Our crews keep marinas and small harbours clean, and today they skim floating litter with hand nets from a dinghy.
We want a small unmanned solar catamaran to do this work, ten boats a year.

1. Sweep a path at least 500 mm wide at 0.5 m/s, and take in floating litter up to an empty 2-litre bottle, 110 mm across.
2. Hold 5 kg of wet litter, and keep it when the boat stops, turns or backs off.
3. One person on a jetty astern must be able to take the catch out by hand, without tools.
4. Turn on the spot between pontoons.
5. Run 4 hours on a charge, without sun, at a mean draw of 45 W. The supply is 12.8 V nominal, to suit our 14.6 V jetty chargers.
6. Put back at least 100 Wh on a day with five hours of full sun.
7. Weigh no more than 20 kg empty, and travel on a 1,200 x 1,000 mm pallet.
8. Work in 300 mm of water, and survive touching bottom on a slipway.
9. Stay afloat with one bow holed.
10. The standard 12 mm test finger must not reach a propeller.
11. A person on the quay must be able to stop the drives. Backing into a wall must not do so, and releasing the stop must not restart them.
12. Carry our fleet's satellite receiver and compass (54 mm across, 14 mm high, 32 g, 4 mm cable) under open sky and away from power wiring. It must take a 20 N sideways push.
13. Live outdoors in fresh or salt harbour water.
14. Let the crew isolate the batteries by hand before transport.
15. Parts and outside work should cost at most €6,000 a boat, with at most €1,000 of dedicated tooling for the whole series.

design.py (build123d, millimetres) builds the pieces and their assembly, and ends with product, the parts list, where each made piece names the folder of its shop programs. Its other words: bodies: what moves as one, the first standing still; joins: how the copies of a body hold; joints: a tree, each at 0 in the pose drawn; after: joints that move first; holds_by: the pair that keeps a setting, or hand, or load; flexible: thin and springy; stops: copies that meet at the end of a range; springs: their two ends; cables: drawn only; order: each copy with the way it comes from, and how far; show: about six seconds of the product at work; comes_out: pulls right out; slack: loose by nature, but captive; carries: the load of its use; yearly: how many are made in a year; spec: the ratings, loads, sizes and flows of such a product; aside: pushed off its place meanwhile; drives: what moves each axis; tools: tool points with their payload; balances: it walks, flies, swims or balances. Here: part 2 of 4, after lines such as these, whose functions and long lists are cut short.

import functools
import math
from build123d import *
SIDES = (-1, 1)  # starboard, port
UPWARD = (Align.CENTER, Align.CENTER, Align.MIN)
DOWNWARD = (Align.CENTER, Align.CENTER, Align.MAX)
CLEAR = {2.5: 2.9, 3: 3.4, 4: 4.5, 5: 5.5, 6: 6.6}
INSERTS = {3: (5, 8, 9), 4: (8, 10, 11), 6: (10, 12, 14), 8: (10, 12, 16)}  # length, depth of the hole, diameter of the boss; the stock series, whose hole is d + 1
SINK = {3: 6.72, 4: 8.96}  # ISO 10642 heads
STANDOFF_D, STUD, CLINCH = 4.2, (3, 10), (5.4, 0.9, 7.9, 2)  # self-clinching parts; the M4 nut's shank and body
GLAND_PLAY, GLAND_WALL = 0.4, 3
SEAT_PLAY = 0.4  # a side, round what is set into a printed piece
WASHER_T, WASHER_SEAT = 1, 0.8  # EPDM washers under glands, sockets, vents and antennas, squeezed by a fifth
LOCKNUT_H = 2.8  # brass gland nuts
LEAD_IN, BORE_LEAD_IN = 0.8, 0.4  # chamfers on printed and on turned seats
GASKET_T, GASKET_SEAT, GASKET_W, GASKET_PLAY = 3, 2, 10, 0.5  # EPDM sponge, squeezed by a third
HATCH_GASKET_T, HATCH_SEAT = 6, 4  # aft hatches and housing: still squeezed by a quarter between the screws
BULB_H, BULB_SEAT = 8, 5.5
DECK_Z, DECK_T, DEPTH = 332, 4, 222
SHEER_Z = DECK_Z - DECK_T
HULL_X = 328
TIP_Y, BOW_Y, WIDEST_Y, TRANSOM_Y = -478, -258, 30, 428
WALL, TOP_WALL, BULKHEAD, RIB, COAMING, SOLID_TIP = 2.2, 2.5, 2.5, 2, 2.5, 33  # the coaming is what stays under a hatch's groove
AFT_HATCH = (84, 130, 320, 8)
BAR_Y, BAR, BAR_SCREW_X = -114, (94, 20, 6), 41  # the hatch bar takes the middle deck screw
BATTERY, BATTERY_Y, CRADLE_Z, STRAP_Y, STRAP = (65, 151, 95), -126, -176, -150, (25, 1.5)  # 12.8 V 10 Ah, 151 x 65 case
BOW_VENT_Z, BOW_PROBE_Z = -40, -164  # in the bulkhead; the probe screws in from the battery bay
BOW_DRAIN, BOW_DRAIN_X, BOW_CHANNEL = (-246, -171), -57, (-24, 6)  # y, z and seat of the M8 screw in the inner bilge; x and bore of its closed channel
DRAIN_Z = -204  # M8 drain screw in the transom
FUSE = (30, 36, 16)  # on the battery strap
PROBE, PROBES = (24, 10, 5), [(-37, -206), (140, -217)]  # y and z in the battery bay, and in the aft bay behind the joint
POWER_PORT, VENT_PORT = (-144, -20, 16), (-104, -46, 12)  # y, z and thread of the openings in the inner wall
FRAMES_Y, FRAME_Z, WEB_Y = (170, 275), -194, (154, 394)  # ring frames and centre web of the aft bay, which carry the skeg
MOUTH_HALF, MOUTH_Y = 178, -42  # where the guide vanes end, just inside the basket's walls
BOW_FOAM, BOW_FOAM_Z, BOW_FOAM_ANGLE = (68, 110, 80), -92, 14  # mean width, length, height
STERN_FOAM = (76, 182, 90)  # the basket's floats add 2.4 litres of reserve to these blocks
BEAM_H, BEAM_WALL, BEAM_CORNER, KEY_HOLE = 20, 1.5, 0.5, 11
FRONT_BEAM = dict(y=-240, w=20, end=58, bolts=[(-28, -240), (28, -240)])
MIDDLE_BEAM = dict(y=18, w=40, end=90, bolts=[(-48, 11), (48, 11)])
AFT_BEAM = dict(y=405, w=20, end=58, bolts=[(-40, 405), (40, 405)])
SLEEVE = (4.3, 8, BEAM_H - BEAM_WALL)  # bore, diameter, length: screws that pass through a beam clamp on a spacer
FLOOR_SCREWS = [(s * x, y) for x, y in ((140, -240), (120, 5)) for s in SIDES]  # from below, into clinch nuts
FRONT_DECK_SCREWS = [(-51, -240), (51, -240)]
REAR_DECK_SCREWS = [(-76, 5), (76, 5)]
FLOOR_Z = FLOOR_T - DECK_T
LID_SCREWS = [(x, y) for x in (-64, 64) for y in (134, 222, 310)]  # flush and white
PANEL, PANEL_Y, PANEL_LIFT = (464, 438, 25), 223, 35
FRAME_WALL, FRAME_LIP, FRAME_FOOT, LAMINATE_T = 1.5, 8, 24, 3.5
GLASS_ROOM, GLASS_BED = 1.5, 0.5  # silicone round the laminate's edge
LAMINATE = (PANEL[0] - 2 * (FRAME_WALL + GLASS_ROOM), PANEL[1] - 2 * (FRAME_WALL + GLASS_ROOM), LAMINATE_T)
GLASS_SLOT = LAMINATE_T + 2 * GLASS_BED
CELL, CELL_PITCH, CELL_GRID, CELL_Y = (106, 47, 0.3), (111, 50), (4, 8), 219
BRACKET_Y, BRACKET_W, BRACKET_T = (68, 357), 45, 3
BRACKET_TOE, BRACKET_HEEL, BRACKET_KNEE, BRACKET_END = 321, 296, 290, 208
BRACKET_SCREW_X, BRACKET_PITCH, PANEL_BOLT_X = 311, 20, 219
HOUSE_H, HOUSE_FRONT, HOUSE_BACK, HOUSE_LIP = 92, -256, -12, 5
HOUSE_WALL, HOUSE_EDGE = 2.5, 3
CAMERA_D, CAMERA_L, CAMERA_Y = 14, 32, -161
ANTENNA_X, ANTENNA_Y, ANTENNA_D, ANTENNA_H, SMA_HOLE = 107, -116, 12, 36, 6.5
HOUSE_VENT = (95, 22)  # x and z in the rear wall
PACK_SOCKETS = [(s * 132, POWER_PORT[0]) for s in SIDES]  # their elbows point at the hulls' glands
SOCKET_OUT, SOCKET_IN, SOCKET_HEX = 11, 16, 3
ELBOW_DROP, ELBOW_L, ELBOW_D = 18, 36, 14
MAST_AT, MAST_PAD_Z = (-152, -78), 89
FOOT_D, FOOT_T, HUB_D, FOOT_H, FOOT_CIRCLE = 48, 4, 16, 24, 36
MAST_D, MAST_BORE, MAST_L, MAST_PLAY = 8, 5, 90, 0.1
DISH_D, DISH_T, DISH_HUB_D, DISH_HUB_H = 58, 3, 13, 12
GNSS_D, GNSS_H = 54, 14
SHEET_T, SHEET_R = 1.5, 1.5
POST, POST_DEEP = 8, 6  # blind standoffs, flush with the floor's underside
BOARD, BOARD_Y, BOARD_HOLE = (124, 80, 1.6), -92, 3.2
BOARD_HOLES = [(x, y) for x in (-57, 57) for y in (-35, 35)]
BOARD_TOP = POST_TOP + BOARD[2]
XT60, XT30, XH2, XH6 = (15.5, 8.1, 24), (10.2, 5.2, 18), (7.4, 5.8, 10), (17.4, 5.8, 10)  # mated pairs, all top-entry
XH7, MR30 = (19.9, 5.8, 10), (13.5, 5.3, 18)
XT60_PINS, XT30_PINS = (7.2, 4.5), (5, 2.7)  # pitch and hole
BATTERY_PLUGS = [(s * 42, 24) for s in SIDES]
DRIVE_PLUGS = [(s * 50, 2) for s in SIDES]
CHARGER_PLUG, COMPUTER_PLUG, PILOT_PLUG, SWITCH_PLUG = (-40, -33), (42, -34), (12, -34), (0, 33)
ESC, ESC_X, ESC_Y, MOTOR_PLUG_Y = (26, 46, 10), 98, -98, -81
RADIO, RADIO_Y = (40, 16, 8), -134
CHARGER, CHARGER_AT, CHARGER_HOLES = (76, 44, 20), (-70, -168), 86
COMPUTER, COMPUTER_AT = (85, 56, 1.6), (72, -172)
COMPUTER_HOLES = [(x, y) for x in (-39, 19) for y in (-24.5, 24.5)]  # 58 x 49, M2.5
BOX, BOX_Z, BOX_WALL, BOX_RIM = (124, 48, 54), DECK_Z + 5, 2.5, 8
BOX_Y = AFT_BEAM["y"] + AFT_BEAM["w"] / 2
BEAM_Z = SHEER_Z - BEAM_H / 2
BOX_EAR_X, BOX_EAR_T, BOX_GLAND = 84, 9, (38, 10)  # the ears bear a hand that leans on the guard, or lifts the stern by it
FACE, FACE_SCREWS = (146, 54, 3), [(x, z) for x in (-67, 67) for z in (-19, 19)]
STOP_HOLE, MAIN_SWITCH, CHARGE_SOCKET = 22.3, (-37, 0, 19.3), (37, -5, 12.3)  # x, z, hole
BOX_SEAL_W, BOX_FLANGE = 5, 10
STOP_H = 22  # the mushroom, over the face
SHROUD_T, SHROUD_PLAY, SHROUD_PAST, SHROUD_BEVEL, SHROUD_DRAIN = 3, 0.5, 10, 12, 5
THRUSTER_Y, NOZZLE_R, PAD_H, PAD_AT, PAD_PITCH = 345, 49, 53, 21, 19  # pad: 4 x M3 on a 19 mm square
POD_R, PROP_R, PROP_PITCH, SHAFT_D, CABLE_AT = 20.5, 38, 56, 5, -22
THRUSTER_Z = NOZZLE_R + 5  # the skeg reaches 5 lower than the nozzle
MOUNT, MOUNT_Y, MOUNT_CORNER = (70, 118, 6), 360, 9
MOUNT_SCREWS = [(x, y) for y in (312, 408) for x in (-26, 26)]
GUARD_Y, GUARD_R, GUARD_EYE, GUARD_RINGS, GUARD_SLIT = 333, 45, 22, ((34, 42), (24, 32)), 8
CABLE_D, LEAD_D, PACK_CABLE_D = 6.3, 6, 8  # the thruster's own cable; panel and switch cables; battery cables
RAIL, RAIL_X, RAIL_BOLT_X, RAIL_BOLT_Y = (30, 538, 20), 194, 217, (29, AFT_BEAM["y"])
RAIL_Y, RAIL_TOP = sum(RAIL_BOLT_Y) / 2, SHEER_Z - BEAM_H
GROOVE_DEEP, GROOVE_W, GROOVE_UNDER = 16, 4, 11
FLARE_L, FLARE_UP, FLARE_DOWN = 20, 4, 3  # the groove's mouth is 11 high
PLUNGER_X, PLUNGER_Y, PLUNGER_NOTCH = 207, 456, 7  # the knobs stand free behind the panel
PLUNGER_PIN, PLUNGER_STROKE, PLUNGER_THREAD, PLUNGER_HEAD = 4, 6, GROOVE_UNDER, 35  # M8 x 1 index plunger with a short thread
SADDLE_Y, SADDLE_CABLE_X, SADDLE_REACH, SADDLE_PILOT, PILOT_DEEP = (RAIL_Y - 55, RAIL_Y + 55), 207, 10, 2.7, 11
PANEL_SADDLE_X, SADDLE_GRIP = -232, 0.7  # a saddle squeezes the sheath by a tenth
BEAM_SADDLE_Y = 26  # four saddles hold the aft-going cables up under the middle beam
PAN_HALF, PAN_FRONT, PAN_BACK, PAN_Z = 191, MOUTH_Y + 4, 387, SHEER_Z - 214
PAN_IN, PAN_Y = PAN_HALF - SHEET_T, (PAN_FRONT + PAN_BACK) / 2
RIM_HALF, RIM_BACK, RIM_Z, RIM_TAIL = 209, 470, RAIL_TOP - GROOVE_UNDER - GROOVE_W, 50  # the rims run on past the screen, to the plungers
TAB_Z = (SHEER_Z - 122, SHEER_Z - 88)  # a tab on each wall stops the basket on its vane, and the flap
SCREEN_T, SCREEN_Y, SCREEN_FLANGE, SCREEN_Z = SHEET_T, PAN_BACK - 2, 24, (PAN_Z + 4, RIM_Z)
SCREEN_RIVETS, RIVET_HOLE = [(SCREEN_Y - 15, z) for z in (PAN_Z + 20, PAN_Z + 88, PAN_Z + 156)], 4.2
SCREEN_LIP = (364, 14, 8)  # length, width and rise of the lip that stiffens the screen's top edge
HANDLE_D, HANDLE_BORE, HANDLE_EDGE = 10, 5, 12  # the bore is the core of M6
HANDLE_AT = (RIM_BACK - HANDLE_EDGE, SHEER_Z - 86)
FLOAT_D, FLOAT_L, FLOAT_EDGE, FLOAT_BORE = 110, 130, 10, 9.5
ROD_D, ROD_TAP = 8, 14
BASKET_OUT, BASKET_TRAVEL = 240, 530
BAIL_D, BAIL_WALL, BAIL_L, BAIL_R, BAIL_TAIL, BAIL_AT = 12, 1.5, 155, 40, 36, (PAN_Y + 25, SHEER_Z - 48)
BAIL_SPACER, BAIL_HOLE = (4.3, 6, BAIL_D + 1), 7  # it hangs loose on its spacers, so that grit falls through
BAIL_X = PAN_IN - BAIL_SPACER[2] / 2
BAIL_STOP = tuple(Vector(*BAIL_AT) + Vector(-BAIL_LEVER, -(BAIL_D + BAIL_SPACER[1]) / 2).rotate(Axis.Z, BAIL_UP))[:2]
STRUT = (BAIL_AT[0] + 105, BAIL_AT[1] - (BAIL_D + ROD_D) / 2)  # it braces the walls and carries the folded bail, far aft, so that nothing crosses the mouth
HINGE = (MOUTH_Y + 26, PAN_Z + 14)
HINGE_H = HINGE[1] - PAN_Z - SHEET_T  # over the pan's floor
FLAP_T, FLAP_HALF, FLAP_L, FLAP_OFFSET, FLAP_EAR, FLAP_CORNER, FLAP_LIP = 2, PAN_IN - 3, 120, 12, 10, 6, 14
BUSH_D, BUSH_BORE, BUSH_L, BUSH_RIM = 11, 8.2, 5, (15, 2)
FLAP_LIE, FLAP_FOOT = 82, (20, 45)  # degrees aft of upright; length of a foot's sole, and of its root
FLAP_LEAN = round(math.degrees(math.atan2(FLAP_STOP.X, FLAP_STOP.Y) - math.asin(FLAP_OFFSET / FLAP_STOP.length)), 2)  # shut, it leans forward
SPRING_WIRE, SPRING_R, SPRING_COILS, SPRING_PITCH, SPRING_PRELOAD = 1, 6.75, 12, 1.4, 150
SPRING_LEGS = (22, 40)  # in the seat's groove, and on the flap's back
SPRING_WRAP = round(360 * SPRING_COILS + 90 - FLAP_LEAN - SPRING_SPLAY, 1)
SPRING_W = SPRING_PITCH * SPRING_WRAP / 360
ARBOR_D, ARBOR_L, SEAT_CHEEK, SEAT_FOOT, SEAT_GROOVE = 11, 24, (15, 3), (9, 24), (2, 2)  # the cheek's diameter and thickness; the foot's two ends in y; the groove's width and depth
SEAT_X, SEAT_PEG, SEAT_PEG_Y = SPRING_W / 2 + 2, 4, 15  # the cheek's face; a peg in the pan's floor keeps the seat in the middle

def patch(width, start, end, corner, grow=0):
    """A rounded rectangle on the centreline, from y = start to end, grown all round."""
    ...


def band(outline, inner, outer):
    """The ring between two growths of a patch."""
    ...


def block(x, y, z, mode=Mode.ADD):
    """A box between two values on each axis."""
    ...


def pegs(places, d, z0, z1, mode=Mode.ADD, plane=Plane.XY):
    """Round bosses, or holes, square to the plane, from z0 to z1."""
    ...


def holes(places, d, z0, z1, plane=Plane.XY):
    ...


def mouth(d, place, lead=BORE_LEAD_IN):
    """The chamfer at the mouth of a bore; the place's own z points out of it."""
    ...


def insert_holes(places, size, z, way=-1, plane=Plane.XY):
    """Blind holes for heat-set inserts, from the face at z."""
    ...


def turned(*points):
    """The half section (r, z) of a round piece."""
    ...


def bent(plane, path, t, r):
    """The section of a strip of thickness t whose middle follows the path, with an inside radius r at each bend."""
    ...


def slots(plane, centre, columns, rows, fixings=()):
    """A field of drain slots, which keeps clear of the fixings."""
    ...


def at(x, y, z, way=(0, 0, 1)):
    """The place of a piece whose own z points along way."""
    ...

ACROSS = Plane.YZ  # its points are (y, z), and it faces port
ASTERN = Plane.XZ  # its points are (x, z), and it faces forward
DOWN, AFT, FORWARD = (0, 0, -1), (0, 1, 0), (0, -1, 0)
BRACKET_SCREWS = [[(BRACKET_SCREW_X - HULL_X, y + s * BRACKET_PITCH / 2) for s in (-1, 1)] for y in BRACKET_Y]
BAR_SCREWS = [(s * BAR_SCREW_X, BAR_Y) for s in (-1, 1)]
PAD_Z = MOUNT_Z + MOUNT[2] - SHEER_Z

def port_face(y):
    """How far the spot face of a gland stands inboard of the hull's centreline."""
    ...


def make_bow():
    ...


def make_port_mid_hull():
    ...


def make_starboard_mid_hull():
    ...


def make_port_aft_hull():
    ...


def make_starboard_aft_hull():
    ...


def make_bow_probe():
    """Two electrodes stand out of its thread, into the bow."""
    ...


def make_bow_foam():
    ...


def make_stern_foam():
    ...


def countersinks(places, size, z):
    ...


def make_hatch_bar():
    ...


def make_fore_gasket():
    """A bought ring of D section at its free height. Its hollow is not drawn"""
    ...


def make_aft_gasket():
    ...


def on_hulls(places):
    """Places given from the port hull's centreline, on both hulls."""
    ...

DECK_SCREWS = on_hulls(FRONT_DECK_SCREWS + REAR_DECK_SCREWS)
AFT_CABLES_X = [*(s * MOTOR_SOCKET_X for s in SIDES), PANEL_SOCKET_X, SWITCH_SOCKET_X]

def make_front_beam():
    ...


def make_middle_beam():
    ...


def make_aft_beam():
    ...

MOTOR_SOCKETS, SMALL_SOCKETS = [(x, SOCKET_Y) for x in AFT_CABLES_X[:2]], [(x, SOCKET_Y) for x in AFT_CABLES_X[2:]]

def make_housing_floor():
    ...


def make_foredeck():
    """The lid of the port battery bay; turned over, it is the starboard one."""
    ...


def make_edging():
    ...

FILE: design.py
def make_gnss():
    with BuildPart() as puck:
        Cylinder(GNSS_D / 2, GNSS_H, align=UPWARD)
        fillet(puck.edges().sort_by(Axis.Z)[-1], 5)
    return puck.part


def make_antenna():
    with BuildPart() as stub:
        Cone(ANTENNA_D / 2, ANTENNA_D / 2 - 1, ANTENNA_H, align=UPWARD)
        fillet(stub.edges().sort_by(Axis.Z)[-1], 3)
        pegs([(0, 0)], 6.35, 0, -9)  # SMA bulkhead, 1/4-36
    return stub.part


def make_camera():
    with BuildPart() as camera:
        Cylinder(CAMERA_D / 2, CAMERA_L, align=DOWNWARD)
        chamfer(camera.edges().sort_by(Axis.Z)[-1], 1)
        holes([(0, 0)], 7, 0, -1)
    return camera.part


# ======== Power board and bought electronics

def make_power_board():
    with BuildPart() as board:
        with BuildSketch():
            RectangleRounded(*BOARD[:2], 3)
        extrude(amount=BOARD[2])
        holes(BOARD_HOLES, BOARD_HOLE, 0, BOARD[2])
        for plugs, (pitch, d) in ((BATTERY_PLUGS, XT60_PINS), (DRIVE_PLUGS + [CHARGER_PLUG], XT30_PINS)):
            holes([(x + s * pitch / 2, y) for x, y in plugs for s in (-1, 1)], d, 0, BOARD[2])
    return board.part


def make_case(size, corner=2):
    """A bought module or plug in a plain case."""
    with BuildPart() as case:
        with BuildSketch():
            RectangleRounded(*size[:2], corner)
        extrude(amount=size[2])
        chamfer(case.edges().group_by(Axis.Z)[-1], corner / 3)
    return case.part


def make_plug(size):
    """A socket with its plug in it; two bevelled corners key them."""
    with BuildPart() as plug:
        Box(*size, align=UPWARD)
        chamfer(plug.edges().filter_by(Axis.Z).group_by(Axis.X)[0], min(size[:2]) / 4)
    return plug.part


def make_charger():
    with BuildPart() as charger:
        Box(*CHARGER, align=UPWARD)
        Box(CHARGER_HOLES + 9, 16, 2, align=UPWARD)
        holes([(s * CHARGER_HOLES / 2, 0) for s in (-1, 1)], CLEAR[3], 0, 2)
        with Locations((0, -8, CHARGER[2])):
            with GridLocations(0, 5, 1, 5):
                Box(CHARGER[0], 2.5, 8, mode=Mode.SUBTRACT)
    return charger.part


def make_computer():
    with BuildPart() as computer:
        with BuildSketch():
            RectangleRounded(*COMPUTER[:2], 3)
        extrude(amount=COMPUTER[2])
        holes(COMPUTER_HOLES, 2.75, 0, COMPUTER[2])
        for y in (-19, -1, 18):  # USB and network sockets
            block((25, 42.5), (y - 7, y + 7), (1, 16))
        block((-35, 15), (22, 27), (1, 10))  # pin header
        block((-22, -6), (-8, 8), (1, 9))  # processor with its heat sink
    return computer.part


def make_battery():
    with BuildPart() as pack:
        Box(*BATTERY, align=UPWARD)
        fillet(pack.edges().filter_by(Axis.Z), 3)
        for s in (-1, 1):  # 6.3 mm tabs in their sleeves
            block((s * 18, s * 26), (58, 70), (BATTERY[2], BATTERY[2] + 8))
    return pack.part


def make_strap():
    with BuildPart() as strap:
        block((-BATTERY[0] / 2 - STRAP[1], BATTERY[0] / 2 + STRAP[1]), (-STRAP[0] / 2, STRAP[0] / 2), (-3 - STRAP[1], BATTERY[2] + STRAP[1]))
        fillet(strap.edges().filter_by(Axis.Y), STRAP[1])
        block((-BATTERY[0] / 2, BATTERY[0] / 2), (-STRAP[0], STRAP[0]), (-3, BATTERY[2]), Mode.SUBTRACT)
    return strap.part


# ======== Switch box

BOX_MOUTH = (BOX[0] - 2 * BOX_RIM, -BOX[2] / 2 + BOX_RIM, BOX[2] / 2 - BOX_RIM, 3)
BOX_EARS = [(s * BOX_EAR_X, BEAM_Z - BOX_Z) for s in SIDES]


def make_switch_box():
    """Its own z points astern from the beam, and its own y up."""
    deep, half_w, half_h = BOX[1], FACE[0] / 2 + SHROUD_PLAY, FACE[1] / 2
    with BuildPart() as shroud:
        block((-half_w - SHROUD_T, half_w + SHROUD_T), (-half_h - SHROUD_PLAY - SHROUD_T, half_h), (deep - BOX_FLANGE, deep + FACE[2] + STOP_H + SHROUD_PAST))
        chamfer(shroud.edges().filter_by(Axis.X).group_by(Axis.Z)[-1].sort_by(Axis.Y)[-1], SHROUD_BEVEL)
        fillet(shroud.edges().filter_by(Axis.Z).group_by(Axis.Y)[0], 5 + SHROUD_PLAY + SHROUD_T)
        with BuildSketch(Plane.XY.offset(deep)):
            with Locations((0, -half_h - SHROUD_PLAY)):
                RectangleRounded(2 * half_w, 2 * FACE[1], 5 + SHROUD_PLAY, align=(Align.CENTER, Align.MIN))
        extrude(amount=deep, mode=Mode.SUBTRACT)
        holes([(s * FACE[0] / 3, deep + FACE[2] + SHROUD_DRAIN / 2) for s in SIDES], SHROUD_DRAIN, 0, FACE[1], Plane.XZ)
    with BuildPart() as box:
        with BuildSketch():
            RectangleRounded(BOX[0], BOX[2], 5)
        extrude(amount=deep)
        add(shroud.part)
        with BuildSketch():
            with Locations((0, BEAM_Z - BOX_Z)):
                SlotOverall(2 * BOX_EAR_X + 16, 15)
        extrude(amount=BOX_EAR_T)
        with BuildSketch(Plane.XY.offset(BOX_WALL)):
            RectangleRounded(BOX[0] - 2 * BOX_WALL, BOX[2] - 2 * BOX_WALL, 2.5)
        extrude(amount=deep - BOX_WALL - 5, mode=Mode.SUBTRACT)
        extrude(Pos(0, 0, deep) * patch(*BOX_MOUTH), amount=-6, mode=Mode.SUBTRACT)
        extrude(Pos(0, 0, deep) * band(BOX_MOUTH, 1.2, 1.8 + BOX_SEAL_W), amount=-GASKET_SEAT, mode=Mode.SUBTRACT)
        holes(BOX_EARS, CLEAR[4], 0, BOX_EAR_T)
        holes([(-BOX_GLAND[0], BOX_GLAND[1])], 12 + GLAND_PLAY, 0, BOX_WALL)
        insert_holes(FACE_SCREWS, 3, deep)
    return box.part


def make_box_gasket():
    with BuildPart() as gasket:
        extrude(band(BOX_MOUTH, 1.5, 1.5 + BOX_SEAL_W), amount=GASKET_T)
    return gasket.part


def make_switch_face():
    with BuildPart() as face:
        with BuildSketch():
            RectangleRounded(*FACE[:2], 5)
        extrude(amount=FACE[2])
        holes(FACE_SCREWS, CLEAR[3], 0, FACE[2])
        for x, z, d in ((0, 0, STOP_HOLE), MAIN_SWITCH, CHARGE_SOCKET):
            holes([(-x, z)], d, 0, FACE[2])
    return face.part


def make_panel_part(thread, depth, *head):
    """A switch or socket for a round hole; head gives (diameter, top) of each step in front of the panel."""
    with BuildPart() as part:
        pegs([(0, 0)], thread, 0, -depth)
        for (d, top), base in zip(head, (0, *(top for _, top in head))):
            pegs([(0, 0)], d, base, top)
        fillet(part.edges().sort_by(Axis.Z)[-1], min(head[-1][0] / 8, (top - base) / 2))
    return part.part


# ======== Solar panel and brackets

PANEL_BOLTS = [(s * PANEL_BOLT_X, y) for s in SIDES for y in BRACKET_Y]


def make_panel_frame():
    w, l, h = PANEL
    with BuildPart() as frame:
        Box(w, l, h, align=UPWARD)
        for inset, low, high in ((FRAME_FOOT, 0, h / 2), (FRAME_LIP, h / 2, h), (FRAME_WALL, FRAME_WALL, h - GLASS_SLOT - 2 * FRAME_WALL),
                                 (FRAME_WALL, h - GLASS_SLOT - FRAME_WALL, h - FRAME_WALL)):
            block((inset - w / 2, w / 2 - inset), (inset - l / 2, l / 2 - inset), (low, high), Mode.SUBTRACT)
        holes([(x, y - PANEL_Y) for x, y in PANEL_BOLTS], CLEAR[5], 0, FRAME_WALL)
    return frame.part


def make_panel_seal():
    """The silicone bed in the frame's slot; z from the laminate's underside."""
    with BuildPart() as seal:
        with Locations((0, 0, LAMINATE_T / 2)):
            Box(PANEL[0] - 2 * FRAME_WALL, PANEL[1] - 2 * FRAME_WALL, GLASS_SLOT)
            Box(PANEL[0] - 2 * FRAME_LIP, PANEL[1] - 2 * FRAME_LIP, GLASS_SLOT, mode=Mode.SUBTRACT)
            Box(*LAMINATE, mode=Mode.SUBTRACT)
    return seal.part


def make_slab(*size):
    with BuildPart() as slab:
        Box(*size, align=UPWARD)
    return slab.part


def make_panel_bracket():
    """A Z strap; x from the boat's centreline, z from the deck."""
    mid = BRACKET_T / 2
    path = [(BRACKET_END, PANEL_LIFT - mid), (BRACKET_KNEE, PANEL_LIFT - mid), (BRACKET_HEEL, mid), (BRACKET_TOE, mid)]
    with BuildPart() as bracket:
        extrude(bent(ASTERN, path, BRACKET_T, 4), amount=BRACKET_W / 2, both=True)
        fillet([e for k in (0, -1) for e in bracket.edges().filter_by(Axis.Z).group_by(Axis.X)[k]], 4)
        holes([(BRACKET_SCREW_X, s * BRACKET_PITCH / 2) for s in (-1, 1)], CLEAR[4], 0, BRACKET_T)
        holes([(PANEL_BOLT_X, 0)], CLEAR[5], PANEL_LIFT - BRACKET_T, PANEL_LIFT)
    return bracket.part


# ======== Thruster, a bought unit with a flooded outrunner
# Its windings, its own threads and the set screw of its collar are not drawn

PAD_SCREWS = [(x * PAD_PITCH / 2, PAD_AT + z * PAD_PITCH / 2) for x in (-1, 1) for z in (-1, 1)]
ARMS = [Rot(0, 0, a) for a in (45, 135, 225, 315)]
ARM_SCREWS = [turn * at(48.4, 0, 1, (1, 0, 0)) for turn in ARMS]


def make_nozzle():
    with BuildPart() as nozzle:
        with BuildSketch(Plane.XZ):
            with BuildLine():
                ThreePointArc((40.5, -3), (44.5, -7), (48.4, -3))
                Polyline((48.4, -3), (NOZZLE_R, 3), (NOZZLE_R, 10))
                TangentArc((NOZZLE_R, 10), (43.5, 38), tangent=(0, 1))
                Polyline((43.5, 38), (41, 38), (PROP_R + 1.5, 26), (PROP_R + 1.5, LOCKNUT_H), (40.5, -3))
            make_face()
            with BuildLine():  # tail cone
                Polyline((0, 62), (0, 24), (POD_R, 24), (POD_R, 32))
                TangentArc((POD_R, 32), (0, 62), tangent=(0, 1))
            make_face()
        revolve(axis=Axis.Z)
        with Locations(*[Rot(0, 0, a) * Pos(30, 0, 32) for a in (90, 210, 330)]):
            Box(24, 2.5, 10)
        with BuildSketch(Plane.XZ.offset(-PAD_H)):
            with Locations((0, PAD_AT)):
                RectangleRounded(30, 30, 6)
        extrude(amount=PAD_H - 42)
        holes(PAD_SCREWS, 3, -PAD_H, -PAD_H + 8, Plane.XZ)
        with Locations(*[turn * Pos(40, 0, -2) for turn in ARMS]):  # pockets for the arms' feet
            Box(6, 8, 14, mode=Mode.SUBTRACT)
        with Locations(*ARM_SCREWS):
            add(make_countersunk(3, 12, socket=False), mode=Mode.SUBTRACT)
            Cylinder(SINK[3] / 2, 2, align=UPWARD, mode=Mode.SUBTRACT)
    return nozzle.part


def make_stator_base():
    with BuildPart() as base:
        revolve(turned((3.5, -9), (17, -9), (17, -15), (POD_R, -15), (POD_R, 0), (17, 0), (17, -6), (5.5, -6), (5.5, 15), (3.5, 15)), Axis.Z)
        for turn in ARMS:
            with BuildSketch(Plane(turn * Plane.XZ.location)):
                Polygon((19, -9), (37, -4), (37, 1), (19, 0), align=None)
            extrude(amount=2, both=True)
        with Locations(*[turn * Pos(39, 0, 0.5) for turn in ARMS]):
            Box(8, 8, 9)
        with Locations(*ARM_SCREWS):
            Cylinder(1.5, 12, align=DOWNWARD, mode=Mode.SUBTRACT)
    return base.part


def make_stator():
    with BuildPart() as stator:
        with BuildSketch(Plane.XY.offset(2)):
            Circle(13.5)
            Circle(5.5, mode=Mode.SUBTRACT)
            with PolarLocations(12, 9):
                Rectangle(6, 1.6, mode=Mode.SUBTRACT)
        extrude(amount=12)
    return stator.part


def make_thruster_bush():
    with BuildPart() as bush:
        revolve(turned((2.53, 1), (5, 1), (5, 0), (3.5, 0), (3.5, -6), (2.53, -6)), Axis.Z)
    return bush.part


def make_rotor():
    with BuildPart() as rotor:
        revolve(turned((0, -17), (SHAFT_D / 2, -17), (SHAFT_D / 2, 16.1), (16, 16.1), (16, 1), (18, 1), (18, 20), (0, 20)), Axis.Z)
        with Locations((0, 0, 8)):
            with PolarLocations(15.1, 12):  # magnets
                Box(2.2, 6, 12)
    return rotor.part


def make_collar():
    with BuildPart() as collar:
        pegs([(0, 0)], 11, -16, -10.1)
        holes([(0, 0)], SHAFT_D, -16, -10)
    return collar.part


def make_nose_cone():
    with BuildPart() as nose:
        with BuildSketch(Plane.XZ):
            with BuildLine():
                Polyline((0, -54), (0, -27), (17, -27), (17, -15), (POD_R, -15), (POD_R, -29))
                TangentArc((POD_R, -29), (0, -54), tangent=(0, -1))
            make_face()
        revolve(axis=Axis.Z)
    return nose.part


def make_propeller(hand):
    sections = []
    for r, chord, thick in ((14, 24, 3.2), (26, 30, 2.4), (PROP_R + 0.5, 22, 1.4)):
        plane = Plane.YZ.offset(r) * Pos(0, 14) * Rot(0, 0, hand * math.degrees(math.atan(PROP_PITCH / (2 * math.pi * r))))
        sections.append(plane * Wire([Edge.make_three_point_arc((-s * chord / 2, 0), (0, s * thick / 2), (s * chord / 2, 0)) for s in (-1, 1)]))
    with BuildPart() as blade:
        add(Solid.make_loft(sections))
        Cylinder(PROP_R, 80, rotation=(0, 0, 180), mode=Mode.INTERSECT)
    with BuildPart() as propeller:
        pegs([(0, 0)], 2 * POD_R, 1, 22.5)
        with Locations(*[Rot(0, 0, a) for a in (60, 180, 300)]):
            add(blade.part)
        holes([(0, 0)], 36, 0, 20)
    return propeller.part


MOUNT_HOLES = [(x, y - MOUNT_Y) for x, y in MOUNT_SCREWS]
MOUNT_SINKS = [(x, THRUSTER_Y + z - MOUNT_Y) for x, z in PAD_SCREWS]


def make_thruster_mount():
    """Acetal, so that no aluminium meets stainless steel under water."""
    with BuildPart() as mount:
        with BuildSketch():
            RectangleRounded(*MOUNT[:2], MOUNT_CORNER)
        extrude(amount=MOUNT[2])
        holes(MOUNT_HOLES, CLEAR[4], 0, MOUNT[2])
        holes(MOUNT_SINKS, CLEAR[3], 0, MOUNT[2])
        countersinks(MOUNT_SINKS, 3, MOUNT[2])
    return mount.part


def make_intake_guard():
    """A grille for either end of the nozzle, which draws from astern when it reverses, with a tab under the mount; y from its front face, z from the shaft."""
    mid, tab = SHEET_T / 2, MOUNT_Y - MOUNT[1] / 2 - GUARD_Y
    with BuildPart() as guard:
        extrude(bent(ACROSS, [(mid, 30), (mid, PAD_H - mid), (tab, PAD_H - mid)], SHEET_T, SHEET_R), amount=MOUNT[0] / 2, both=True)
        fillet(guard.edges().filter_by(Axis.Z).group_by(Axis.Y)[0], MOUNT_CORNER)
        holes([(0, 0)], 2 * GUARD_R, 1, -SHEET_T - 1, ASTERN)
        pegs([(0, 0)], 2 * GUARD_R, 0, -SHEET_T, plane=ASTERN)
        with BuildSketch(ASTERN.offset(1)):
            for inner, outer in GUARD_RINGS:
                Circle(outer)
                Circle(inner, mode=Mode.SUBTRACT)
            with PolarLocations(35, 6):
                Rectangle(30, 2.5, mode=Mode.SUBTRACT)
            with Locations((0, 35)):  # a bar on each side of the cable's slit, so that no slot runs into it
                Rectangle(GUARD_SLIT + 2 * 2.5, 30, mode=Mode.SUBTRACT)
            Circle(GUARD_EYE)
        extrude(amount=-SHEET_T - 2, mode=Mode.SUBTRACT)
        block((-GUARD_SLIT / 2, GUARD_SLIT / 2), (tab - 1, SHEET_T + 1), (0, PAD_H + 1), Mode.SUBTRACT)  # it slides on past the thruster's cable
        holes([(x, y - GUARD_Y) for x, y in MOUNT_SCREWS[:2]], CLEAR[4], PAD_H - SHEET_T, PAD_H)
    return guard.part


# ======== Rails, basket and flap

RAIL_BOLTS = [(RAIL_BOLT_X - RAIL_X, y - RAIL_Y) for y in RAIL_BOLT_Y]
RAIL_PLUNGERS = [(PLUNGER_X - RAIL_X, s * (PLUNGER_Y - RAIL_Y)) for s in (-1, 1)]  # one at each end, so that a rail fits either side
SEAT_HOLE = (SEAT_X, HINGE[0] + SEAT_PEG_Y)
RAIL_PILOTS = [(SADDLE_CABLE_X + SADDLE_REACH - RAIL_X, y - RAIL_Y) for y in SADDLE_Y]


def make_rail():
    """x from its inner face, z from its top."""
    with BuildPart() as rail:
        block((0, RAIL[0]), (-RAIL[1] / 2, RAIL[1] / 2), (0, -RAIL[2]))
        end, roof, sole = RAIL[1] / 2, -GROOVE_UNDER, -GROOVE_UNDER - GROOVE_W
        flare = [(end - FLARE_L, sole), (end, sole - FLARE_DOWN), (end, roof + FLARE_UP), (end - FLARE_L, roof)]
        with BuildSketch(ACROSS):
            Polygon(*flare, *[(-y, z) for y, z in flare[::-1]], align=None)
        extrude(amount=GROOVE_DEEP, mode=Mode.SUBTRACT)
        holes(RAIL_BOLTS, CLEAR[5], 0, -RAIL[2])
        holes(RAIL_PLUNGERS, 8, 0, -GROOVE_UNDER)
        holes(RAIL_PLUNGERS, 7, 0, -RAIL[2])
        holes(RAIL_PILOTS, SADDLE_PILOT, 0, -PILOT_DEEP)
    return rail.part


def make_saddle():
    """The cable runs along y through x = 0; the screw stands at x = SADDLE_REACH."""
    with BuildPart() as saddle:
        with BuildSketch(ASTERN):
            with Locations((0, CABLE_D / 2)):
                Circle(CABLE_D / 2 + 2.5)
            Polygon((-CABLE_D / 2 - 2.5, -3), (SADDLE_REACH + 5, -3), (SADDLE_REACH + 5, 4), (-CABLE_D / 2 - 2.3, 4), align=None)
            with Locations((0, CABLE_D / 2 - SADDLE_GRIP)):
                Circle(CABLE_D / 2, mode=Mode.SUBTRACT)
                Rectangle(CABLE_D, 9, align=(Align.CENTER, Align.MAX), mode=Mode.SUBTRACT)
            Rectangle(60, 9, align=(Align.CENTER, Align.MAX), mode=Mode.SUBTRACT)
        extrude(amount=6, both=True)
        holes([(SADDLE_REACH, 0)], 3.8, 0, 4)
    return saddle.part


def make_plunger_body():
    with BuildPart() as body:
        pegs([(0, 0)], 8, -PLUNGER_THREAD, 12)
        with BuildSketch():
            RegularPolygon(5, 6, major_radius=False)
        extrude(amount=5)
        holes([(0, 0)], PLUNGER_PIN + 0.08, -PLUNGER_THREAD, 12)
    return body.part


def make_plunger_pin():
    r, tip, top = PLUNGER_PIN / 2, -PLUNGER_THREAD - PLUNGER_STROKE, PLUNGER_HEAD
    with BuildPart() as pin:
        revolve(turned((0, tip), (r - 0.5, tip), (r, tip + 0.5), (r, 12), (5, 12), (5, top - 9), (8, top - 6), (8, top - 2), (6, top), (0, top)), Axis.Z)
    return pin.part

def make_basket_pan():
    wall, rim, bilge, tab = PAN_HALF - SHEET_T / 2, RIM_Z + SHEET_T / 2, PAN_Z + SHEET_T / 2, MOUTH_Y + SHEET_T / 2
    narrow, shoulder = PLUNGER_X - PLUNGER_PIN / 2 - 1, PLUNGER_Y - PLUNGER_PIN / 2 - BASKET_OUT
    side, tail = [(wall, bilge), (wall, rim), (RIM_HALF, rim)], HANDLE_AT[1] - HANDLE_EDGE
    with BuildPart() as pan:
        extrude(bent(ASTERN.offset(-PAN_FRONT), [*[(-x, z) for x, z in side[::-1]], *side], SHEET_T, SHEET_R), amount=RIM_BACK - PAN_FRONT, dir=AFT)
        with BuildSketch(ACROSS):
            Polygon((PAN_BACK, PAN_Z - 1), (RIM_BACK, PAN_Z - 1), (RIM_BACK, tail), (HANDLE_AT[0] - HANDLE_EDGE, tail), (PAN_BACK, RIM_Z - RIM_TAIL), align=None)
        extrude(amount=PAN_HALF + 1, both=True, mode=Mode.SUBTRACT)
        fillet(pan.edges().filter_by(Axis.X).group_by(Axis.Y)[-1].group_by(Axis.Z)[0], HANDLE_EDGE)
        for s in SIDES:
            path = [(s * wall, PAN_FRONT + 1), (s * wall, tab), (s * MOUTH_HALF, tab)]
            extrude(bent(Plane.XY.offset(TAB_Z[0]), path, SHEET_T, SHEET_R), amount=TAB_Z[1] - TAB_Z[0], dir=(0, 0, 1))
        with BuildSketch(Plane.XY.offset(RIM_Z)):  # both rims have a lead-in; the port one has the lock's notch, the starboard one the out-stop's shoulder
            Polygon((RIM_HALF - 7, PAN_FRONT), (RIM_HALF, PAN_FRONT), (RIM_HALF, PAN_FRONT + 16), align=None)
            mirror(about=Plane.YZ)
            with Locations((RIM_HALF, PLUNGER_Y)):
                RectangleRounded(2 * (RIM_HALF - narrow), PLUNGER_NOTCH, 1)
            with Locations((-RIM_HALF, RIM_BACK)):
                RectangleRounded(2 * (RIM_HALF - narrow), 2 * (RIM_BACK - shoulder), 1)
        extrude(amount=SHEET_T, mode=Mode.SUBTRACT)
        fillet([e for e in pan.edges().filter_by(Axis.Z).group_by(Axis.Y)[-1] if e.center().Z > RIM_Z], 4)
        extrude(slots(Plane.XY.offset(PAN_Z), (0, PAN_Y + 8), 4, 31, [SEAT_HOLE]), amount=SHEET_T, mode=Mode.SUBTRACT)
        holes([SEAT_HOLE], CLEAR[SEAT_PEG], PAN_Z, PAN_Z + SHEET_T)
        extrude(slots(ACROSS, (PAN_Y + 4, PAN_Z + 80), 4, 11, [BAIL_STOP]), amount=PAN_HALF + 1, both=True, mode=Mode.SUBTRACT)
        holes([HINGE, STRUT, BAIL_AT, BAIL_STOP], CLEAR[4], -PAN_HALF - 1, PAN_HALF + 1, ACROSS)
        holes([HANDLE_AT], CLEAR[6], -PAN_HALF - 1, PAN_HALF + 1, ACROSS)
        holes(SCREEN_RIVETS, RIVET_HOLE, -PAN_HALF - 1, PAN_HALF + 1, ACROSS)
    return pan.part


def make_basket_screen():
    t = SCREEN_T
    x, y, top = PAN_IN - t / 2, SCREEN_Y - t / 2, SCREEN_Z[1] + SCREEN_LIP[2]
    with BuildPart() as screen:
        path = [(-x, SCREEN_Y - SCREEN_FLANGE), (-x, y), (x, y), (x, SCREEN_Y - SCREEN_FLANGE)]
        extrude(bent(Plane.XY.offset(SCREEN_Z[0]), path, t, t), amount=SCREEN_Z[1] - SCREEN_Z[0], dir=(0, 0, 1))
        fillet(screen.edges().filter_by(Axis.X).group_by(Axis.Y)[0], 4)
        extrude(bent(ACROSS, [(y, SCREEN_Z[1] - SCREEN_FLANGE), (y, top), (SCREEN_Y - SCREEN_LIP[1], top)], t, t), amount=SCREEN_LIP[0] / 2, both=True)
        fillet(screen.edges().filter_by(Axis.Z).filter_by_position(Axis.Z, top - 1, top + 1).group_by(Axis.Y)[0], 4)
        extrude(slots(ASTERN.offset(-SCREEN_Y), (0, PAN_Z + 80), 4, 11), amount=t, mode=Mode.SUBTRACT)
        holes(SCREEN_RIVETS, RIVET_HOLE, -PAN_HALF, PAN_HALF, ACROSS)
    return screen.part


def make_bail():
    """It lies along y from its pivots."""
    with BuildPart() as bail:
        with BuildLine() as path:
            FilletPolyline((-BAIL_X, -BAIL_TAIL), (-BAIL_X, BAIL_L), (BAIL_X, BAIL_L), (BAIL_X, -BAIL_TAIL), radius=BAIL_R)
        with BuildSketch(Plane((-BAIL_X, -BAIL_TAIL, 0), z_dir=AFT)):
            Circle(BAIL_D / 2)
            Circle(BAIL_D / 2 - BAIL_WALL, mode=Mode.SUBTRACT)
        sweep(path=path.line)
        holes([(0, 0)], BAIL_HOLE, -PAN_HALF, PAN_HALF, ACROSS)
    return bail.part


def make_handle():
    with BuildPart() as handle:
        pegs([(0, 0)], HANDLE_D, -PAN_IN, PAN_IN, plane=ACROSS)
        holes([(0, 0)], HANDLE_BORE, -PAN_IN, PAN_IN, ACROSS)
        for s in SIDES:
            holes([(0, 0)], 6, s * PAN_IN, s * (PAN_IN - ROD_TAP), ACROSS)
    return handle.part


def make_float():
    """Its bore is made for a 3/8 inch rope, so it grips the handle."""
    with BuildPart() as buoy:
        Cylinder(FLOAT_D / 2, FLOAT_L, align=UPWARD)
        fillet(buoy.edges().filter_by(GeomType.CIRCLE), FLOAT_EDGE)
        holes([(0, 0)], FLOAT_BORE, 0, FLOAT_L)
    return buoy.part


def make_tie_rod():
    with BuildPart() as rod:
        pegs([(0, 0)], ROD_D, -PAN_IN, PAN_IN, plane=ACROSS)
        for s in SIDES:
            holes([(0, 0)], 4, s * PAN_IN, s * (PAN_IN - ROD_TAP), ACROSS)
    return rod.part


def make_flap():
    """It stands along z from its hinge axis. Its ears widen to the feet that it lies on, and two lips stiffen it."""
    t, relief = FLAP_T, 2
    x, y, lip, half = FLAP_HALF - t / 2, t / 2 - FLAP_OFFSET, FLAP_LIP - FLAP_OFFSET, FLAP_HALF - 3 * t - relief
    low, high = t / 2 - FLAP_EAR, FLAP_L - t / 2
    sole = lambda z: ((HINGE_H + z * math.cos(math.radians(FLAP_LIE))) / math.sin(math.radians(FLAP_LIE)), z)
    wide = sole(FLAP_L)[0] + 1
    with BuildPart() as flap:
        extrude(bent(Plane.XY.offset(-FLAP_EAR), [(-x, wide), (-x, y), (x, y), (x, wide)], t, t), amount=FLAP_EAR + FLAP_L, dir=(0, 0, 1))
        with BuildSketch(ACROSS):
            Polygon((FLAP_EAR, -FLAP_EAR), (wide, -FLAP_EAR), (wide, FLAP_L), sole(FLAP_L), sole(FLAP_L - FLAP_FOOT[0]), (FLAP_EAR, FLAP_L - FLAP_FOOT[1]), align=None)
        extrude(amount=PAN_HALF, both=True, mode=Mode.SUBTRACT)
        fillet([e for k in (0, -1) for e in flap.edges().filter_by(Axis.X).group_by(Axis.Z)[k] if e.center().Y > 0], FLAP_CORNER)
        for z in (-FLAP_EAR, FLAP_L):
            block((-half - relief, half + relief), (-FLAP_OFFSET, 0), (z - 2 * t - relief, z + 2 * t + relief), Mode.SUBTRACT)
        extrude(bent(ACROSS, [(lip, low), (y, low), (y, high), (lip, high)], t, t), amount=half, both=True)
        holes([(0, 0)], BUSH_D + 0.3, -PAN_HALF, PAN_HALF, ACROSS)
    return flap.part


def make_flap_spring():
    """The coil rises along z; the seat's leg comes in along y."""
    with BuildPart() as spring:
        with BuildLine() as coil:
            Helix(SPRING_PITCH, SPRING_W, SPRING_R)
        with BuildSketch(Plane.XZ):
            with Locations((SPRING_R, 0)):
                Circle(SPRING_WIRE / 2)
        sweep(path=coil.line, is_frenet=True)
        for end, leg in zip(spring.faces().filter_by(GeomType.PLANE).sort_by(Axis.Z), SPRING_LEGS):
            extrude(end, amount=leg)
    return spring.part


def make_spring_seat():
    """An arbor on the hinge's rod, and a foot on the pan's floor with a groove for the spring's leg; y and z from the hinge."""
    (cheek_d, cheek_t), (toe, heel), (groove_w, groove_deep) = SEAT_CHEEK, SEAT_FOOT, SEAT_GROOVE
    bed = -SPRING_R - SPRING_WIRE / 2
    with BuildPart() as seat:
        with BuildSketch(ACROSS.offset(SEAT_X)):
            Circle(cheek_d / 2)
            Polygon((0, -ARBOR_D / 2), (toe, -HINGE_H), (heel, -HINGE_H), (heel, bed + groove_deep), (0, ARBOR_D / 2), align=None)
        extrude(amount=cheek_t)
        pegs([(0, 0)], ARBOR_D, SEAT_X, SEAT_X - ARBOR_L, plane=ACROSS)
        chamfer(seat.faces().sort_by(Axis.X)[0].edges(), BORE_LEAD_IN)
        block((SPRING_W / 2 - groove_w / 2 - 2, SEAT_X), (toe, heel), (-HINGE_H, bed + groove_deep))
        block((SPRING_W / 2 - groove_w / 2, SEAT_X), (toe, heel), (bed, bed + groove_deep), Mode.SUBTRACT)
        pegs([(SEAT_X, SEAT_PEG_Y)], SEAT_PEG, -HINGE_H, -HINGE_H - SHEET_T)
        holes([(0, 0)], ROD_D + SEAT_PLAY, SEAT_X - ARBOR_L, SEAT_X + cheek_t, ACROSS)
        mouth(ROD_D + SEAT_PLAY, at(SEAT_X + cheek_t, 0, 0, (1, 0, 0)), LEAD_IN)
    return seat.part


BUSH_OUTLINE = [(BUSH_D / 2 - 0.4, BUSH_RIM[1] + BUSH_L), (BUSH_D / 2, BUSH_RIM[1] + BUSH_L - 0.4), (BUSH_D / 2, BUSH_RIM[1]),
                (BUSH_RIM[0] / 2, BUSH_RIM[1]), (BUSH_RIM[0] / 2, 0)]


def make_flap_bush():
    with BuildPart() as bush:
        revolve(turned((BUSH_BORE / 2, 0), *BUSH_OUTLINE[::-1], (BUSH_BORE / 2, BUSH_RIM[1] + BUSH_L)), Axis.Z)
        mouth(BUSH_BORE, at(0, 0, BUSH_RIM[1] + BUSH_L))
    return bush.part


# ======== Standard parts

def hex_socket(across, top, deep):
    with BuildSketch(Plane.XY.offset(top)) as socket:
        RegularPolygon(across / 2, 6, major_radius=False)
    extrude(socket.sketch, amount=-deep, mode=Mode.SUBTRACT)


def make_button_screw(d, length):
    r, h = min(0.95 * d, 7), 0.55 * d
    with BuildPart() as screw:
        revolve(turned((0, -length), (d / 2, -length), (d / 2, 0), (r, 0), (r, 0.15 * h), (0.9 * r, 0.4 * h), (0.68 * r, 0.76 * h), (0.44 * r, h), (0, h)), Axis.Z)
        hex_socket(0.62 * d, h, 0.6 * h)
    return screw.part


def make_cap_screw(d, length):
    with BuildPart() as screw:
        pegs([(0, 0)], d, 0, -length)
        pegs([(0, 0)], {3: 5.5, 4: 7, 5: 8.5, 6: 10}[d], 0, d)
        hex_socket(0.8 * d, d, 0.55 * d)
    return screw.part


def make_countersunk(d, length, socket=True):
    with BuildPart() as screw:
        revolve(turned((0, -length), (d / 2, -length), (d / 2, (d - SINK[d]) / 2), (SINK[d] / 2, 0), (0, 0)), Axis.Z)
        if socket:
            hex_socket(0.63 * d, 0, 0.4 * d)
    return screw.part


def make_pan_screw(d, length, head, high):
    with BuildPart() as screw:
        revolve(turned((0, -length), (d / 2, -length), (d / 2, 0), (head / 2, 0), (head / 2, 0.5 * high), (0.32 * head, high), (0, high)), Axis.Z)
        with Locations(Pos(0, 0, high), Pos(0, 0, high) * Rot(0, 0, 90)):
            Box(0.5 * head, 0.12 * head, high, mode=Mode.SUBTRACT)
    return screw.part


def make_sleeve(bore, d, z0, z1):
    with BuildPart() as sleeve:
        pegs([(0, 0)], d, z0, z1)
        holes([(0, 0)], bore, z0, z1)
    return sleeve.part


def make_nut(d, across, high, collar=0):
    with BuildPart() as nut:
        with BuildSketch():
            RegularPolygon(across / 2, 6, major_radius=False)
        extrude(amount=high)
        if collar:
            pegs([(0, 0)], 0.9 * across, high, high + collar)
        holes([(0, 0)], d, 0, high + collar)
    return nut.part


GLANDS = {12: (15, 22, 6.5), 16: (19, 25, 10)}  # across flats, height, bore


def make_gland(d):
    across, high, bore = GLANDS[d]
    with BuildPart() as gland:
        r = 0.555 * across
        revolve(turned((0, -8), (d / 2, -8), (d / 2, 2), (0.4 * across, 2), (0.4 * across, 5.5), (r, 5.5), (r, high - 6), (0.4 * across, high), (0, high)), Axis.Z)
        with BuildSketch():
            RegularPolygon(across / 2, 6, major_radius=False)
        extrude(amount=3.5)
        holes([(0, 0)], bore, -8, high)
    return gland.part


def make_socket(d):
    """A bulkhead socket for a push-pull plug, with its keyway."""
    with BuildPart() as socket:
        with BuildSketch():
            RegularPolygon(GLANDS[d][0] / 2, 6, major_radius=False)
        extrude(amount=SOCKET_HEX)
        pegs([(0, 0)], d, 0, -SOCKET_IN)
        pegs([(0, 0)], d - 2, 0, SOCKET_OUT)
        chamfer(socket.edges().sort_by(Axis.Z)[-1], 0.5)
        block((d / 2 - 2, d / 2), (-1, 1), (SOCKET_HEX + 1, SOCKET_OUT), Mode.SUBTRACT)
    return socket.part


def make_elbow_plug(d):
    """The plug for that socket, from the socket's own origin; its cable leaves along y. Its contacts and latch are not drawn"""
    r, rim = d / 2 + 3, SOCKET_HEX + 1
    with BuildPart() as plug:
        pegs([(0, 0)], 2 * r, rim, SOCKET_OUT + 3)
        pegs([(0, ELBOW_DROP)], ELBOW_D, ELBOW_D / 2 + 1, -ELBOW_L, plane=ASTERN)
        holes([(0, 0)], d - 1.9, rim, SOCKET_OUT)
        block((d / 2 - 1.9, d / 2), (-0.9, 0.9), (rim + 1, SOCKET_OUT))
    return plug.part


def make_post(d):
    """The sheet flows into an undercut beneath its head, which holds it both ways; head and undercut are not drawn"""
    with BuildPart() as post:
        pegs([(0, 0)], STANDOFF_D, 0, POST)
        holes([(0, 0)], d, POST - POST_DEEP, POST)
    return post.part


def make_stud():
    with BuildPart() as stud:
        pegs([(0, 0)], STUD[0], 0, STUD[1])
    return stud.part


def make_clinch_nut():
    with BuildPart() as nut:
        pegs([(0, 0)], CLINCH[0], 0, -CLINCH[1])
        pegs([(0, 0)], CLINCH[2], 0, CLINCH[3])
        holes([(0, 0)], 4, -CLINCH[1], CLINCH[3])
    return nut.part


def make_rivet(d, grip):
    head = [(0.875 * d, 0), (0.75 * d, 0.3 * d), (0.42 * d, 0.53 * d), (0, 0.6 * d)]
    with BuildPart() as rivet:
        revolve(turned(*[(r, -grip - z) for r, z in head[::-1]], (d / 2, -grip), (d / 2, 0), *head), Axis.Z)
    return rivet.part


def make_vent():
    with BuildPart() as vent:
        with BuildSketch():
            RegularPolygon(8.5, 6, major_radius=False)
        extrude(amount=4)
        pegs([(0, 0)], 15, 4, 7)
        pegs([(0, 0)], 12, 0, -8)
        holes([(0, 0)], 7, -8, 3)
    return vent.part


def make_o_ring(bore, cord):
    with BuildPart() as ring:
        Torus((bore + cord) / 2, cord / 2)
    return ring.part


# ======== Places

def on_deck(x, y, z=0, way=(0, 0, 1)):
    return at(x, y, DECK_Z + z, way)


def on_board(x, y):
    return on_deck(x, BOARD_Y + y, BOARD_TOP)


def on_box(x, y, z, way=AFT):
    return at(x, BOX_Y + y, BOX_Z + z, way)


def in_wall(s, port, deep=0, way=-1):
    """A place in a hull's inner wall, facing the tunnel or, with way = 1, the battery bay."""
    y, z, _ = port
    return at(s * (HULL_X - port_face(y) + deep), y, SHEER_Z + z, (way * s, 0, 0))


def in_rear(deep=0, way=AFT):
    return on_deck(HOUSE_VENT[0], HOUSE_BACK - deep, HOUSE_VENT[1], way)


def in_bulkhead(z, deep=0, way=FORWARD):
    """A place in each collision bulkhead, so far aft of its front face."""
    return [at(s * HULL_X, BOW_Y + deep, SHEER_Z + z, way) for s in SIDES]


def facing_astern(x, y, z):
    return Plane((x, y, z), x_dir=(-1, 0, 0), z_dir=AFT).location


HULLS = [Pos(s * HULL_X, 0, SHEER_Z) for s in SIDES]
HALF_TURNS = [Rot(0, 0, 180), Rot(0, 0, 0)]
THRUSTERS = [facing_astern(s * HULL_X, THRUSTER_Y, THRUSTER_Z) for s in SIDES]
PANEL_AT = on_deck(0, PANEL_Y, PANEL_LIFT)
GLASS_Z = PANEL_LIFT + PANEL[2] - FRAME_WALL - GLASS_BED
MAST_TOP = MAST_PAD_Z + FOOT_T + MAST_L + DISH_T
FACE_Y = BOX[1] + FACE[2]
BATTERY_TOP = SHEER_Z + CRADLE_Z + BATTERY[2]
TOP_INSERTS = [(x, y, -BEAM_H) for x, y in FRONT_DECK_SCREWS + REAR_DECK_SCREWS] + [(x, y, -BAR[2]) for x, y in BAR_SCREWS] \
    + [(x, y, 0) for x, y in BRACKET_SCREWS[0] + BRACKET_SCREWS[1] + LID_SCREWS]
BEAM_BOLTS = FRONT_BEAM["bolts"] + MIDDLE_BEAM["bolts"] + AFT_BEAM["bolts"]
SADDLES = [Pos(s * SADDLE_CABLE_X, y, RAIL_TOP) * turn for s, turn in zip(SIDES, HALF_TURNS) for y in SADDLE_Y] \
    + [Pos(PANEL_SADDLE_X, AFT_BEAM["y"], SHEER_Z) * HALF_TURNS[0]] \
    + [at(x, BEAM_SADDLE_Y, RAIL_TOP, DOWN) * HALF_TURNS[x > 0] for x in AFT_CABLES_X]
FLAP_AT = Pos(0, *HINGE) * Rot(FLAP_LEAN, 0, 0)
SPRING_AT = Plane((SPRING_W / 2, *HINGE), x_dir=DOWN, z_dir=(-1, 0, 0)).location
SPRING_TIPS = [(SPRING_AT * Pos(SPRING_R, -SPRING_LEGS[0])).position, (SPRING_AT * Rot(0, 0, SPRING_WRAP) * Pos(SPRING_R, SPRING_LEGS[1], SPRING_W)).position]
ON_WASHER = Pos(0, 0, WASHER_SEAT)
POWER_PORTS = [in_wall(s, POWER_PORT) for s in SIDES]
PACK_PORTS = [on_deck(x, y, -DECK_T, DOWN) * Rot(0, 0, -s * 90) for s, (x, y) in zip(SIDES, PACK_SOCKETS)]
MOTOR_PORTS, SMALL_PORTS = ([on_deck(x, y, -DECK_T, DOWN) * HALF_TURNS[0] for x, y in places] for places in (MOTOR_SOCKETS, SMALL_SOCKETS))
BOX_PORT = on_box(BOX_GLAND[0], 0, BOX_GLAND[1], FORWARD)
VENT_PORTS = [in_wall(s, VENT_PORT) for s in SIDES] + [in_rear()] + in_bulkhead(BOW_VENT_Z)
PROBE_PORTS = in_bulkhead(BOW_PROBE_Z, INSERTS[8][0], AFT)
DRAINS = [at(s * HULL_X, TRANSOM_Y, SHEER_Z + DRAIN_Z, AFT) for s in SIDES] \
    + [at(s * (HULL_X + BOW_DRAIN_X), BOW_DRAIN[0], SHEER_Z + BOW_DRAIN[1], (-s, 0, 0)) for s in SIDES]
BAIL_PINS = [at(s * (PAN_IN - BAIL_SPACER[2]), y, z, (-s, 0, 0)) for s in SIDES for y, z in (BAIL_AT, BAIL_STOP)]

if __name__ == "__main__":
    bow, bow_foam, stern_foam, hatch_bar = make_bow(), make_bow_foam(), make_stern_foam(), make_hatch_bar()
    fore_gasket, aft_gasket, edging, bracket = make_fore_gasket(), make_aft_gasket(), make_edging(), make_panel_bracket()
    rail, saddle, tie_rod, flap_bush = make_rail(), make_saddle(), make_tie_rod(), make_flap_bush()
    mount, guard, plunger_body, plunger_pin = make_thruster_mount(), make_intake_guard(), make_plunger_body(), make_plunger_pin()
    nozzle, stator_base, stator, thruster_bush = make_nozzle(), make_stator_base(), make_stator(), make_thruster_bush()
    rotor, collar, nose_cone, arm_screw = make_rotor(), make_collar(), make_nose_cone(), make_countersunk(3, 12)
    battery, strap, fuse, probe, antenna, cell = make_battery(), make_strap(), make_case(FUSE, 4), make_case(PROBE), make_antenna(), make_slab(*CELL)
    esc, radio, xt60, xt30, xh2 = make_case(ESC, 3), make_case(RADIO), make_plug(XT60), make_plug(XT30), make_plug(XH2)
    insert3, insert4, insert6, insert8 = (make_sleeve(d, d + 1, 0, -INSERTS[d][0]) for d in (3, 4, 6, 8))
    gland12, gland16, vent, nut12, nut16 = make_gland(12), make_gland(16), make_vent(), make_nut(12, 15, LOCKNUT_H), make_nut(16, 19, LOCKNUT_H)
    socket12, socket16, plug12, plug16 = make_socket(12), make_socket(16), make_elbow_plug(12), make_elbow_plug(16)
    bow_probe, buoy, button6x12 = make_bow_probe(), make_float(), make_button_screw(6, 12)
    ring4, ring6, ring8, ring12, ring16 = (make_sleeve(bore, d, 0, WASHER_T) for bore, d in ((4.1, 9), (6.5, 11), (8.2, 14), (12.2, 16), (16.2, 20)))
    foredeck, sleeve, bail_spacer = make_foredeck(), make_sleeve(*SLEEVE[:2], 0, -SLEEVE[2]), make_sleeve(*BAIL_SPACER[:2], 0, -BAIL_SPACER[2])
    washer4, washer5, rivet, mr30 = make_sleeve(4.3, 9, 0, 0.8), make_sleeve(5.3, 10, 0, 1), make_rivet(4, SHEET_T + SCREEN_T), make_plug(MR30)
    m4x10, m4x12, m4x16, m4x25, m4x30, m4x35 = (make_button_screw(4, n) for n in (10, 12, 16, 25, 30, 35))
    m3x6, m3x10, m5x12, m5x30 = make_button_screw(3, 6), make_button_screw(3, 10), make_button_screw(5, 12), make_cap_screw(5, 30)
    m6x12, cap4x16, sunk4x12, sunk3x12 = make_cap_screw(6, 12), make_cap_screw(4, 16), make_countersunk(4, 12), make_countersunk(3, 12)
    m25x6, tapping, m8x10 = make_pan_screw(2.5, 6, 5, 2.1), make_pan_screw(3.5, 13, 6.6, 2.9), make_button_screw(8, 10)
    nut3, nut4, nut5, sma_nut = make_nut(3, 5.5, 2.4, 1.6), make_nut(4, 7, 3.2, 1.8), make_nut(5, 8, 4.7, 1.5), make_nut(6.35, 8, 2)
    post3, post25, stud, clinch_nut = make_post(3), make_post(2.5), make_stud(), make_clinch_nut()
    assembly = Compound(children=[
        HULLS[0] * make_starboard_mid_hull(),  # Starboard mid hull-1
        HULLS[1] * make_port_mid_hull(),  # Port mid hull-1
        HULLS[0] * make_starboard_aft_hull(),  # Starboard aft hull-1
        HULLS[1] * make_port_aft_hull(),  # Port aft hull-1
        *[hull * bow for hull in HULLS],  # Bow
        *[hull * Pos(0, BOW_Y - BOW_FOAM[1] / 2, BOW_FOAM_Z) * bow_foam for hull in HULLS],  # Bow foam
        *[hull * Pos(0, sum(AFT_HATCH[1:3]) / 2, FRAME_Z + STERN_FOAM[2] / 2) * stern_foam for hull in HULLS],  # Stern foam
        *[at(s * (HULL_X + x), y, SHEER_Z + z) * insert4 for s in SIDES for x, y, z in TOP_INSERTS],  # Deck insert
        *[at(x, y, RAIL_TOP) * insert6 for x, y in on_hulls(BEAM_BOLTS)],  # Beam insert
        *[at(x, y, SHEER_Z + PAD_Z, DOWN) * insert4 for x, y in on_hulls(MOUNT_SCREWS)],  # Keel insert
        *[drain * insert8 for drain in DRAINS],  # Drain insert
        *[drain * ring8 for drain in DRAINS],  # Drain washer
        *[drain * ON_WASHER * m8x10 for drain in DRAINS],  # Drain screw
        *[port * insert8 for port in in_bulkhead(BOW_PROBE_Z)],  # Probe insert
        *[port * ring8 for port in PROBE_PORTS],  # Probe washer
        *[port * ON_WASHER * bow_probe for port in PROBE_PORTS],  # Bow probe
        *[port * ring16 for port in POWER_PORTS],  # Power gland washer
        *[port * ON_WASHER * gland16 for port in POWER_PORTS],  # Power gland
        *[in_wall(s, POWER_PORT, GLAND_WALL, 1) * nut16 for s in SIDES],  # Power gland nut
        BOX_PORT * ring12,  # Gland washer-1
        BOX_PORT * ON_WASHER * gland12,  # Gland-1
        on_box(BOX_GLAND[0], BOX_WALL, BOX_GLAND[1]) * nut12,  # Gland nut-1
        *[port * ring16 for port in PACK_PORTS + MOTOR_PORTS],  # Large socket washer
        *[on_deck(x, y, FLOOR_Z) * nut16 for x, y in PACK_SOCKETS + MOTOR_SOCKETS],  # Large socket nut
        *[port * ring12 for port in SMALL_PORTS],  # Small socket washer
        *[on_deck(x, y, FLOOR_Z) * nut12 for x, y in SMALL_SOCKETS],  # Small socket nut
        *[port * ON_WASHER * socket16 for port in PACK_PORTS],  # Pack socket
        *[port * ON_WASHER * plug16 for port in PACK_PORTS],  # Pack plug
        *[port * ON_WASHER * socket16 for port in MOTOR_PORTS],  # Thruster socket
        *[port * ON_WASHER * plug16 for port in MOTOR_PORTS],  # Thruster plug
        SMALL_PORTS[0] * ON_WASHER * socket12,  # Panel socket-1
        SMALL_PORTS[0] * ON_WASHER * plug12,  # Panel plug-1
        SMALL_PORTS[1] * ON_WASHER * socket12,  # Control socket-1
        SMALL_PORTS[1] * ON_WASHER * plug12,  # Control plug-1
        *[port * ring12 for port in VENT_PORTS],  # Vent washer
        *[port * ON_WASHER * vent for port in VENT_PORTS],  # Vent
        *[in_wall(s, VENT_PORT, GLAND_WALL, 1) * nut12 for s in SIDES],  # Vent nut
        in_rear(HOUSE_WALL, FORWARD) * nut12,  # Vent nut-3
        *[port * nut12 for port in in_bulkhead(BOW_VENT_Z, BULKHEAD, AFT)],  # Vent nut
        *[hull * Pos(0, y, z) * probe for hull in HULLS for y, z in PROBES],  # Leak probe
        *[hull * Pos(0, BATTERY_Y, CRADLE_Z) * battery for hull in HULLS],  # Battery
        *[hull * Pos(0, STRAP_Y, CRADLE_Z) * strap for hull in HULLS],  # Battery strap
        *[Pos(s * HULL_X, STRAP_Y, BATTERY_TOP + STRAP[1]) * fuse for s in SIDES],  # Fuse holder
        *[hull * Pos(0, BAR_Y, 0) * hatch_bar for hull in HULLS],  # Hatch bar
        *[at(x, y, SHEER_Z) * sunk4x12 for x, y in on_hulls(BAR_SCREWS)],  # Bar screw
        *[hull * Pos(0, 0, -BULB_SEAT) * fore_gasket for hull in HULLS],  # Fore gasket
        *[hull * Pos(0, 0, -HATCH_SEAT) * aft_gasket for hull in HULLS],  # Aft gasket
        Pos(0, FRONT_BEAM["y"], BEAM_Z) * make_front_beam(),  # Front beam-1
        Pos(0, MIDDLE_BEAM["y"], BEAM_Z) * make_middle_beam(),  # Middle beam-1
        Pos(0, AFT_BEAM["y"], BEAM_Z) * make_aft_beam(),  # Aft beam-1
        *[at(x, y, RAIL_TOP + BEAM_WALL) * m6x12 for x, y in on_hulls(BEAM_BOLTS)],  # Beam screw
        *[at(x, y, SHEER_Z) * sleeve for x, y in DECK_SCREWS + FLOOR_SCREWS],  # Beam spacer
        *[on_box(x, 0, z) * sleeve for x, z in BOX_EARS],  # Beam spacer
        on_deck(0, 0, FLOOR_Z) * make_housing_floor(),  # Housing floor-1
        *[at(x, y, RAIL_TOP, DOWN) * m4x25 for x, y in FLOOR_SCREWS],  # Floor screw
        *[on_deck(x, y, FLOOR_Z) * clinch_nut for x, y in FLOOR_SCREWS],  # Floor nut
        on_deck(0, 0, -DECK_T) * Rot(0, 180, 0) * foredeck,  # Foredeck-1
        on_deck(0, 0) * foredeck,  # Foredeck-2
        *[on_deck(x, y) * m4x30 for x, y in DECK_SCREWS],  # Deck screw
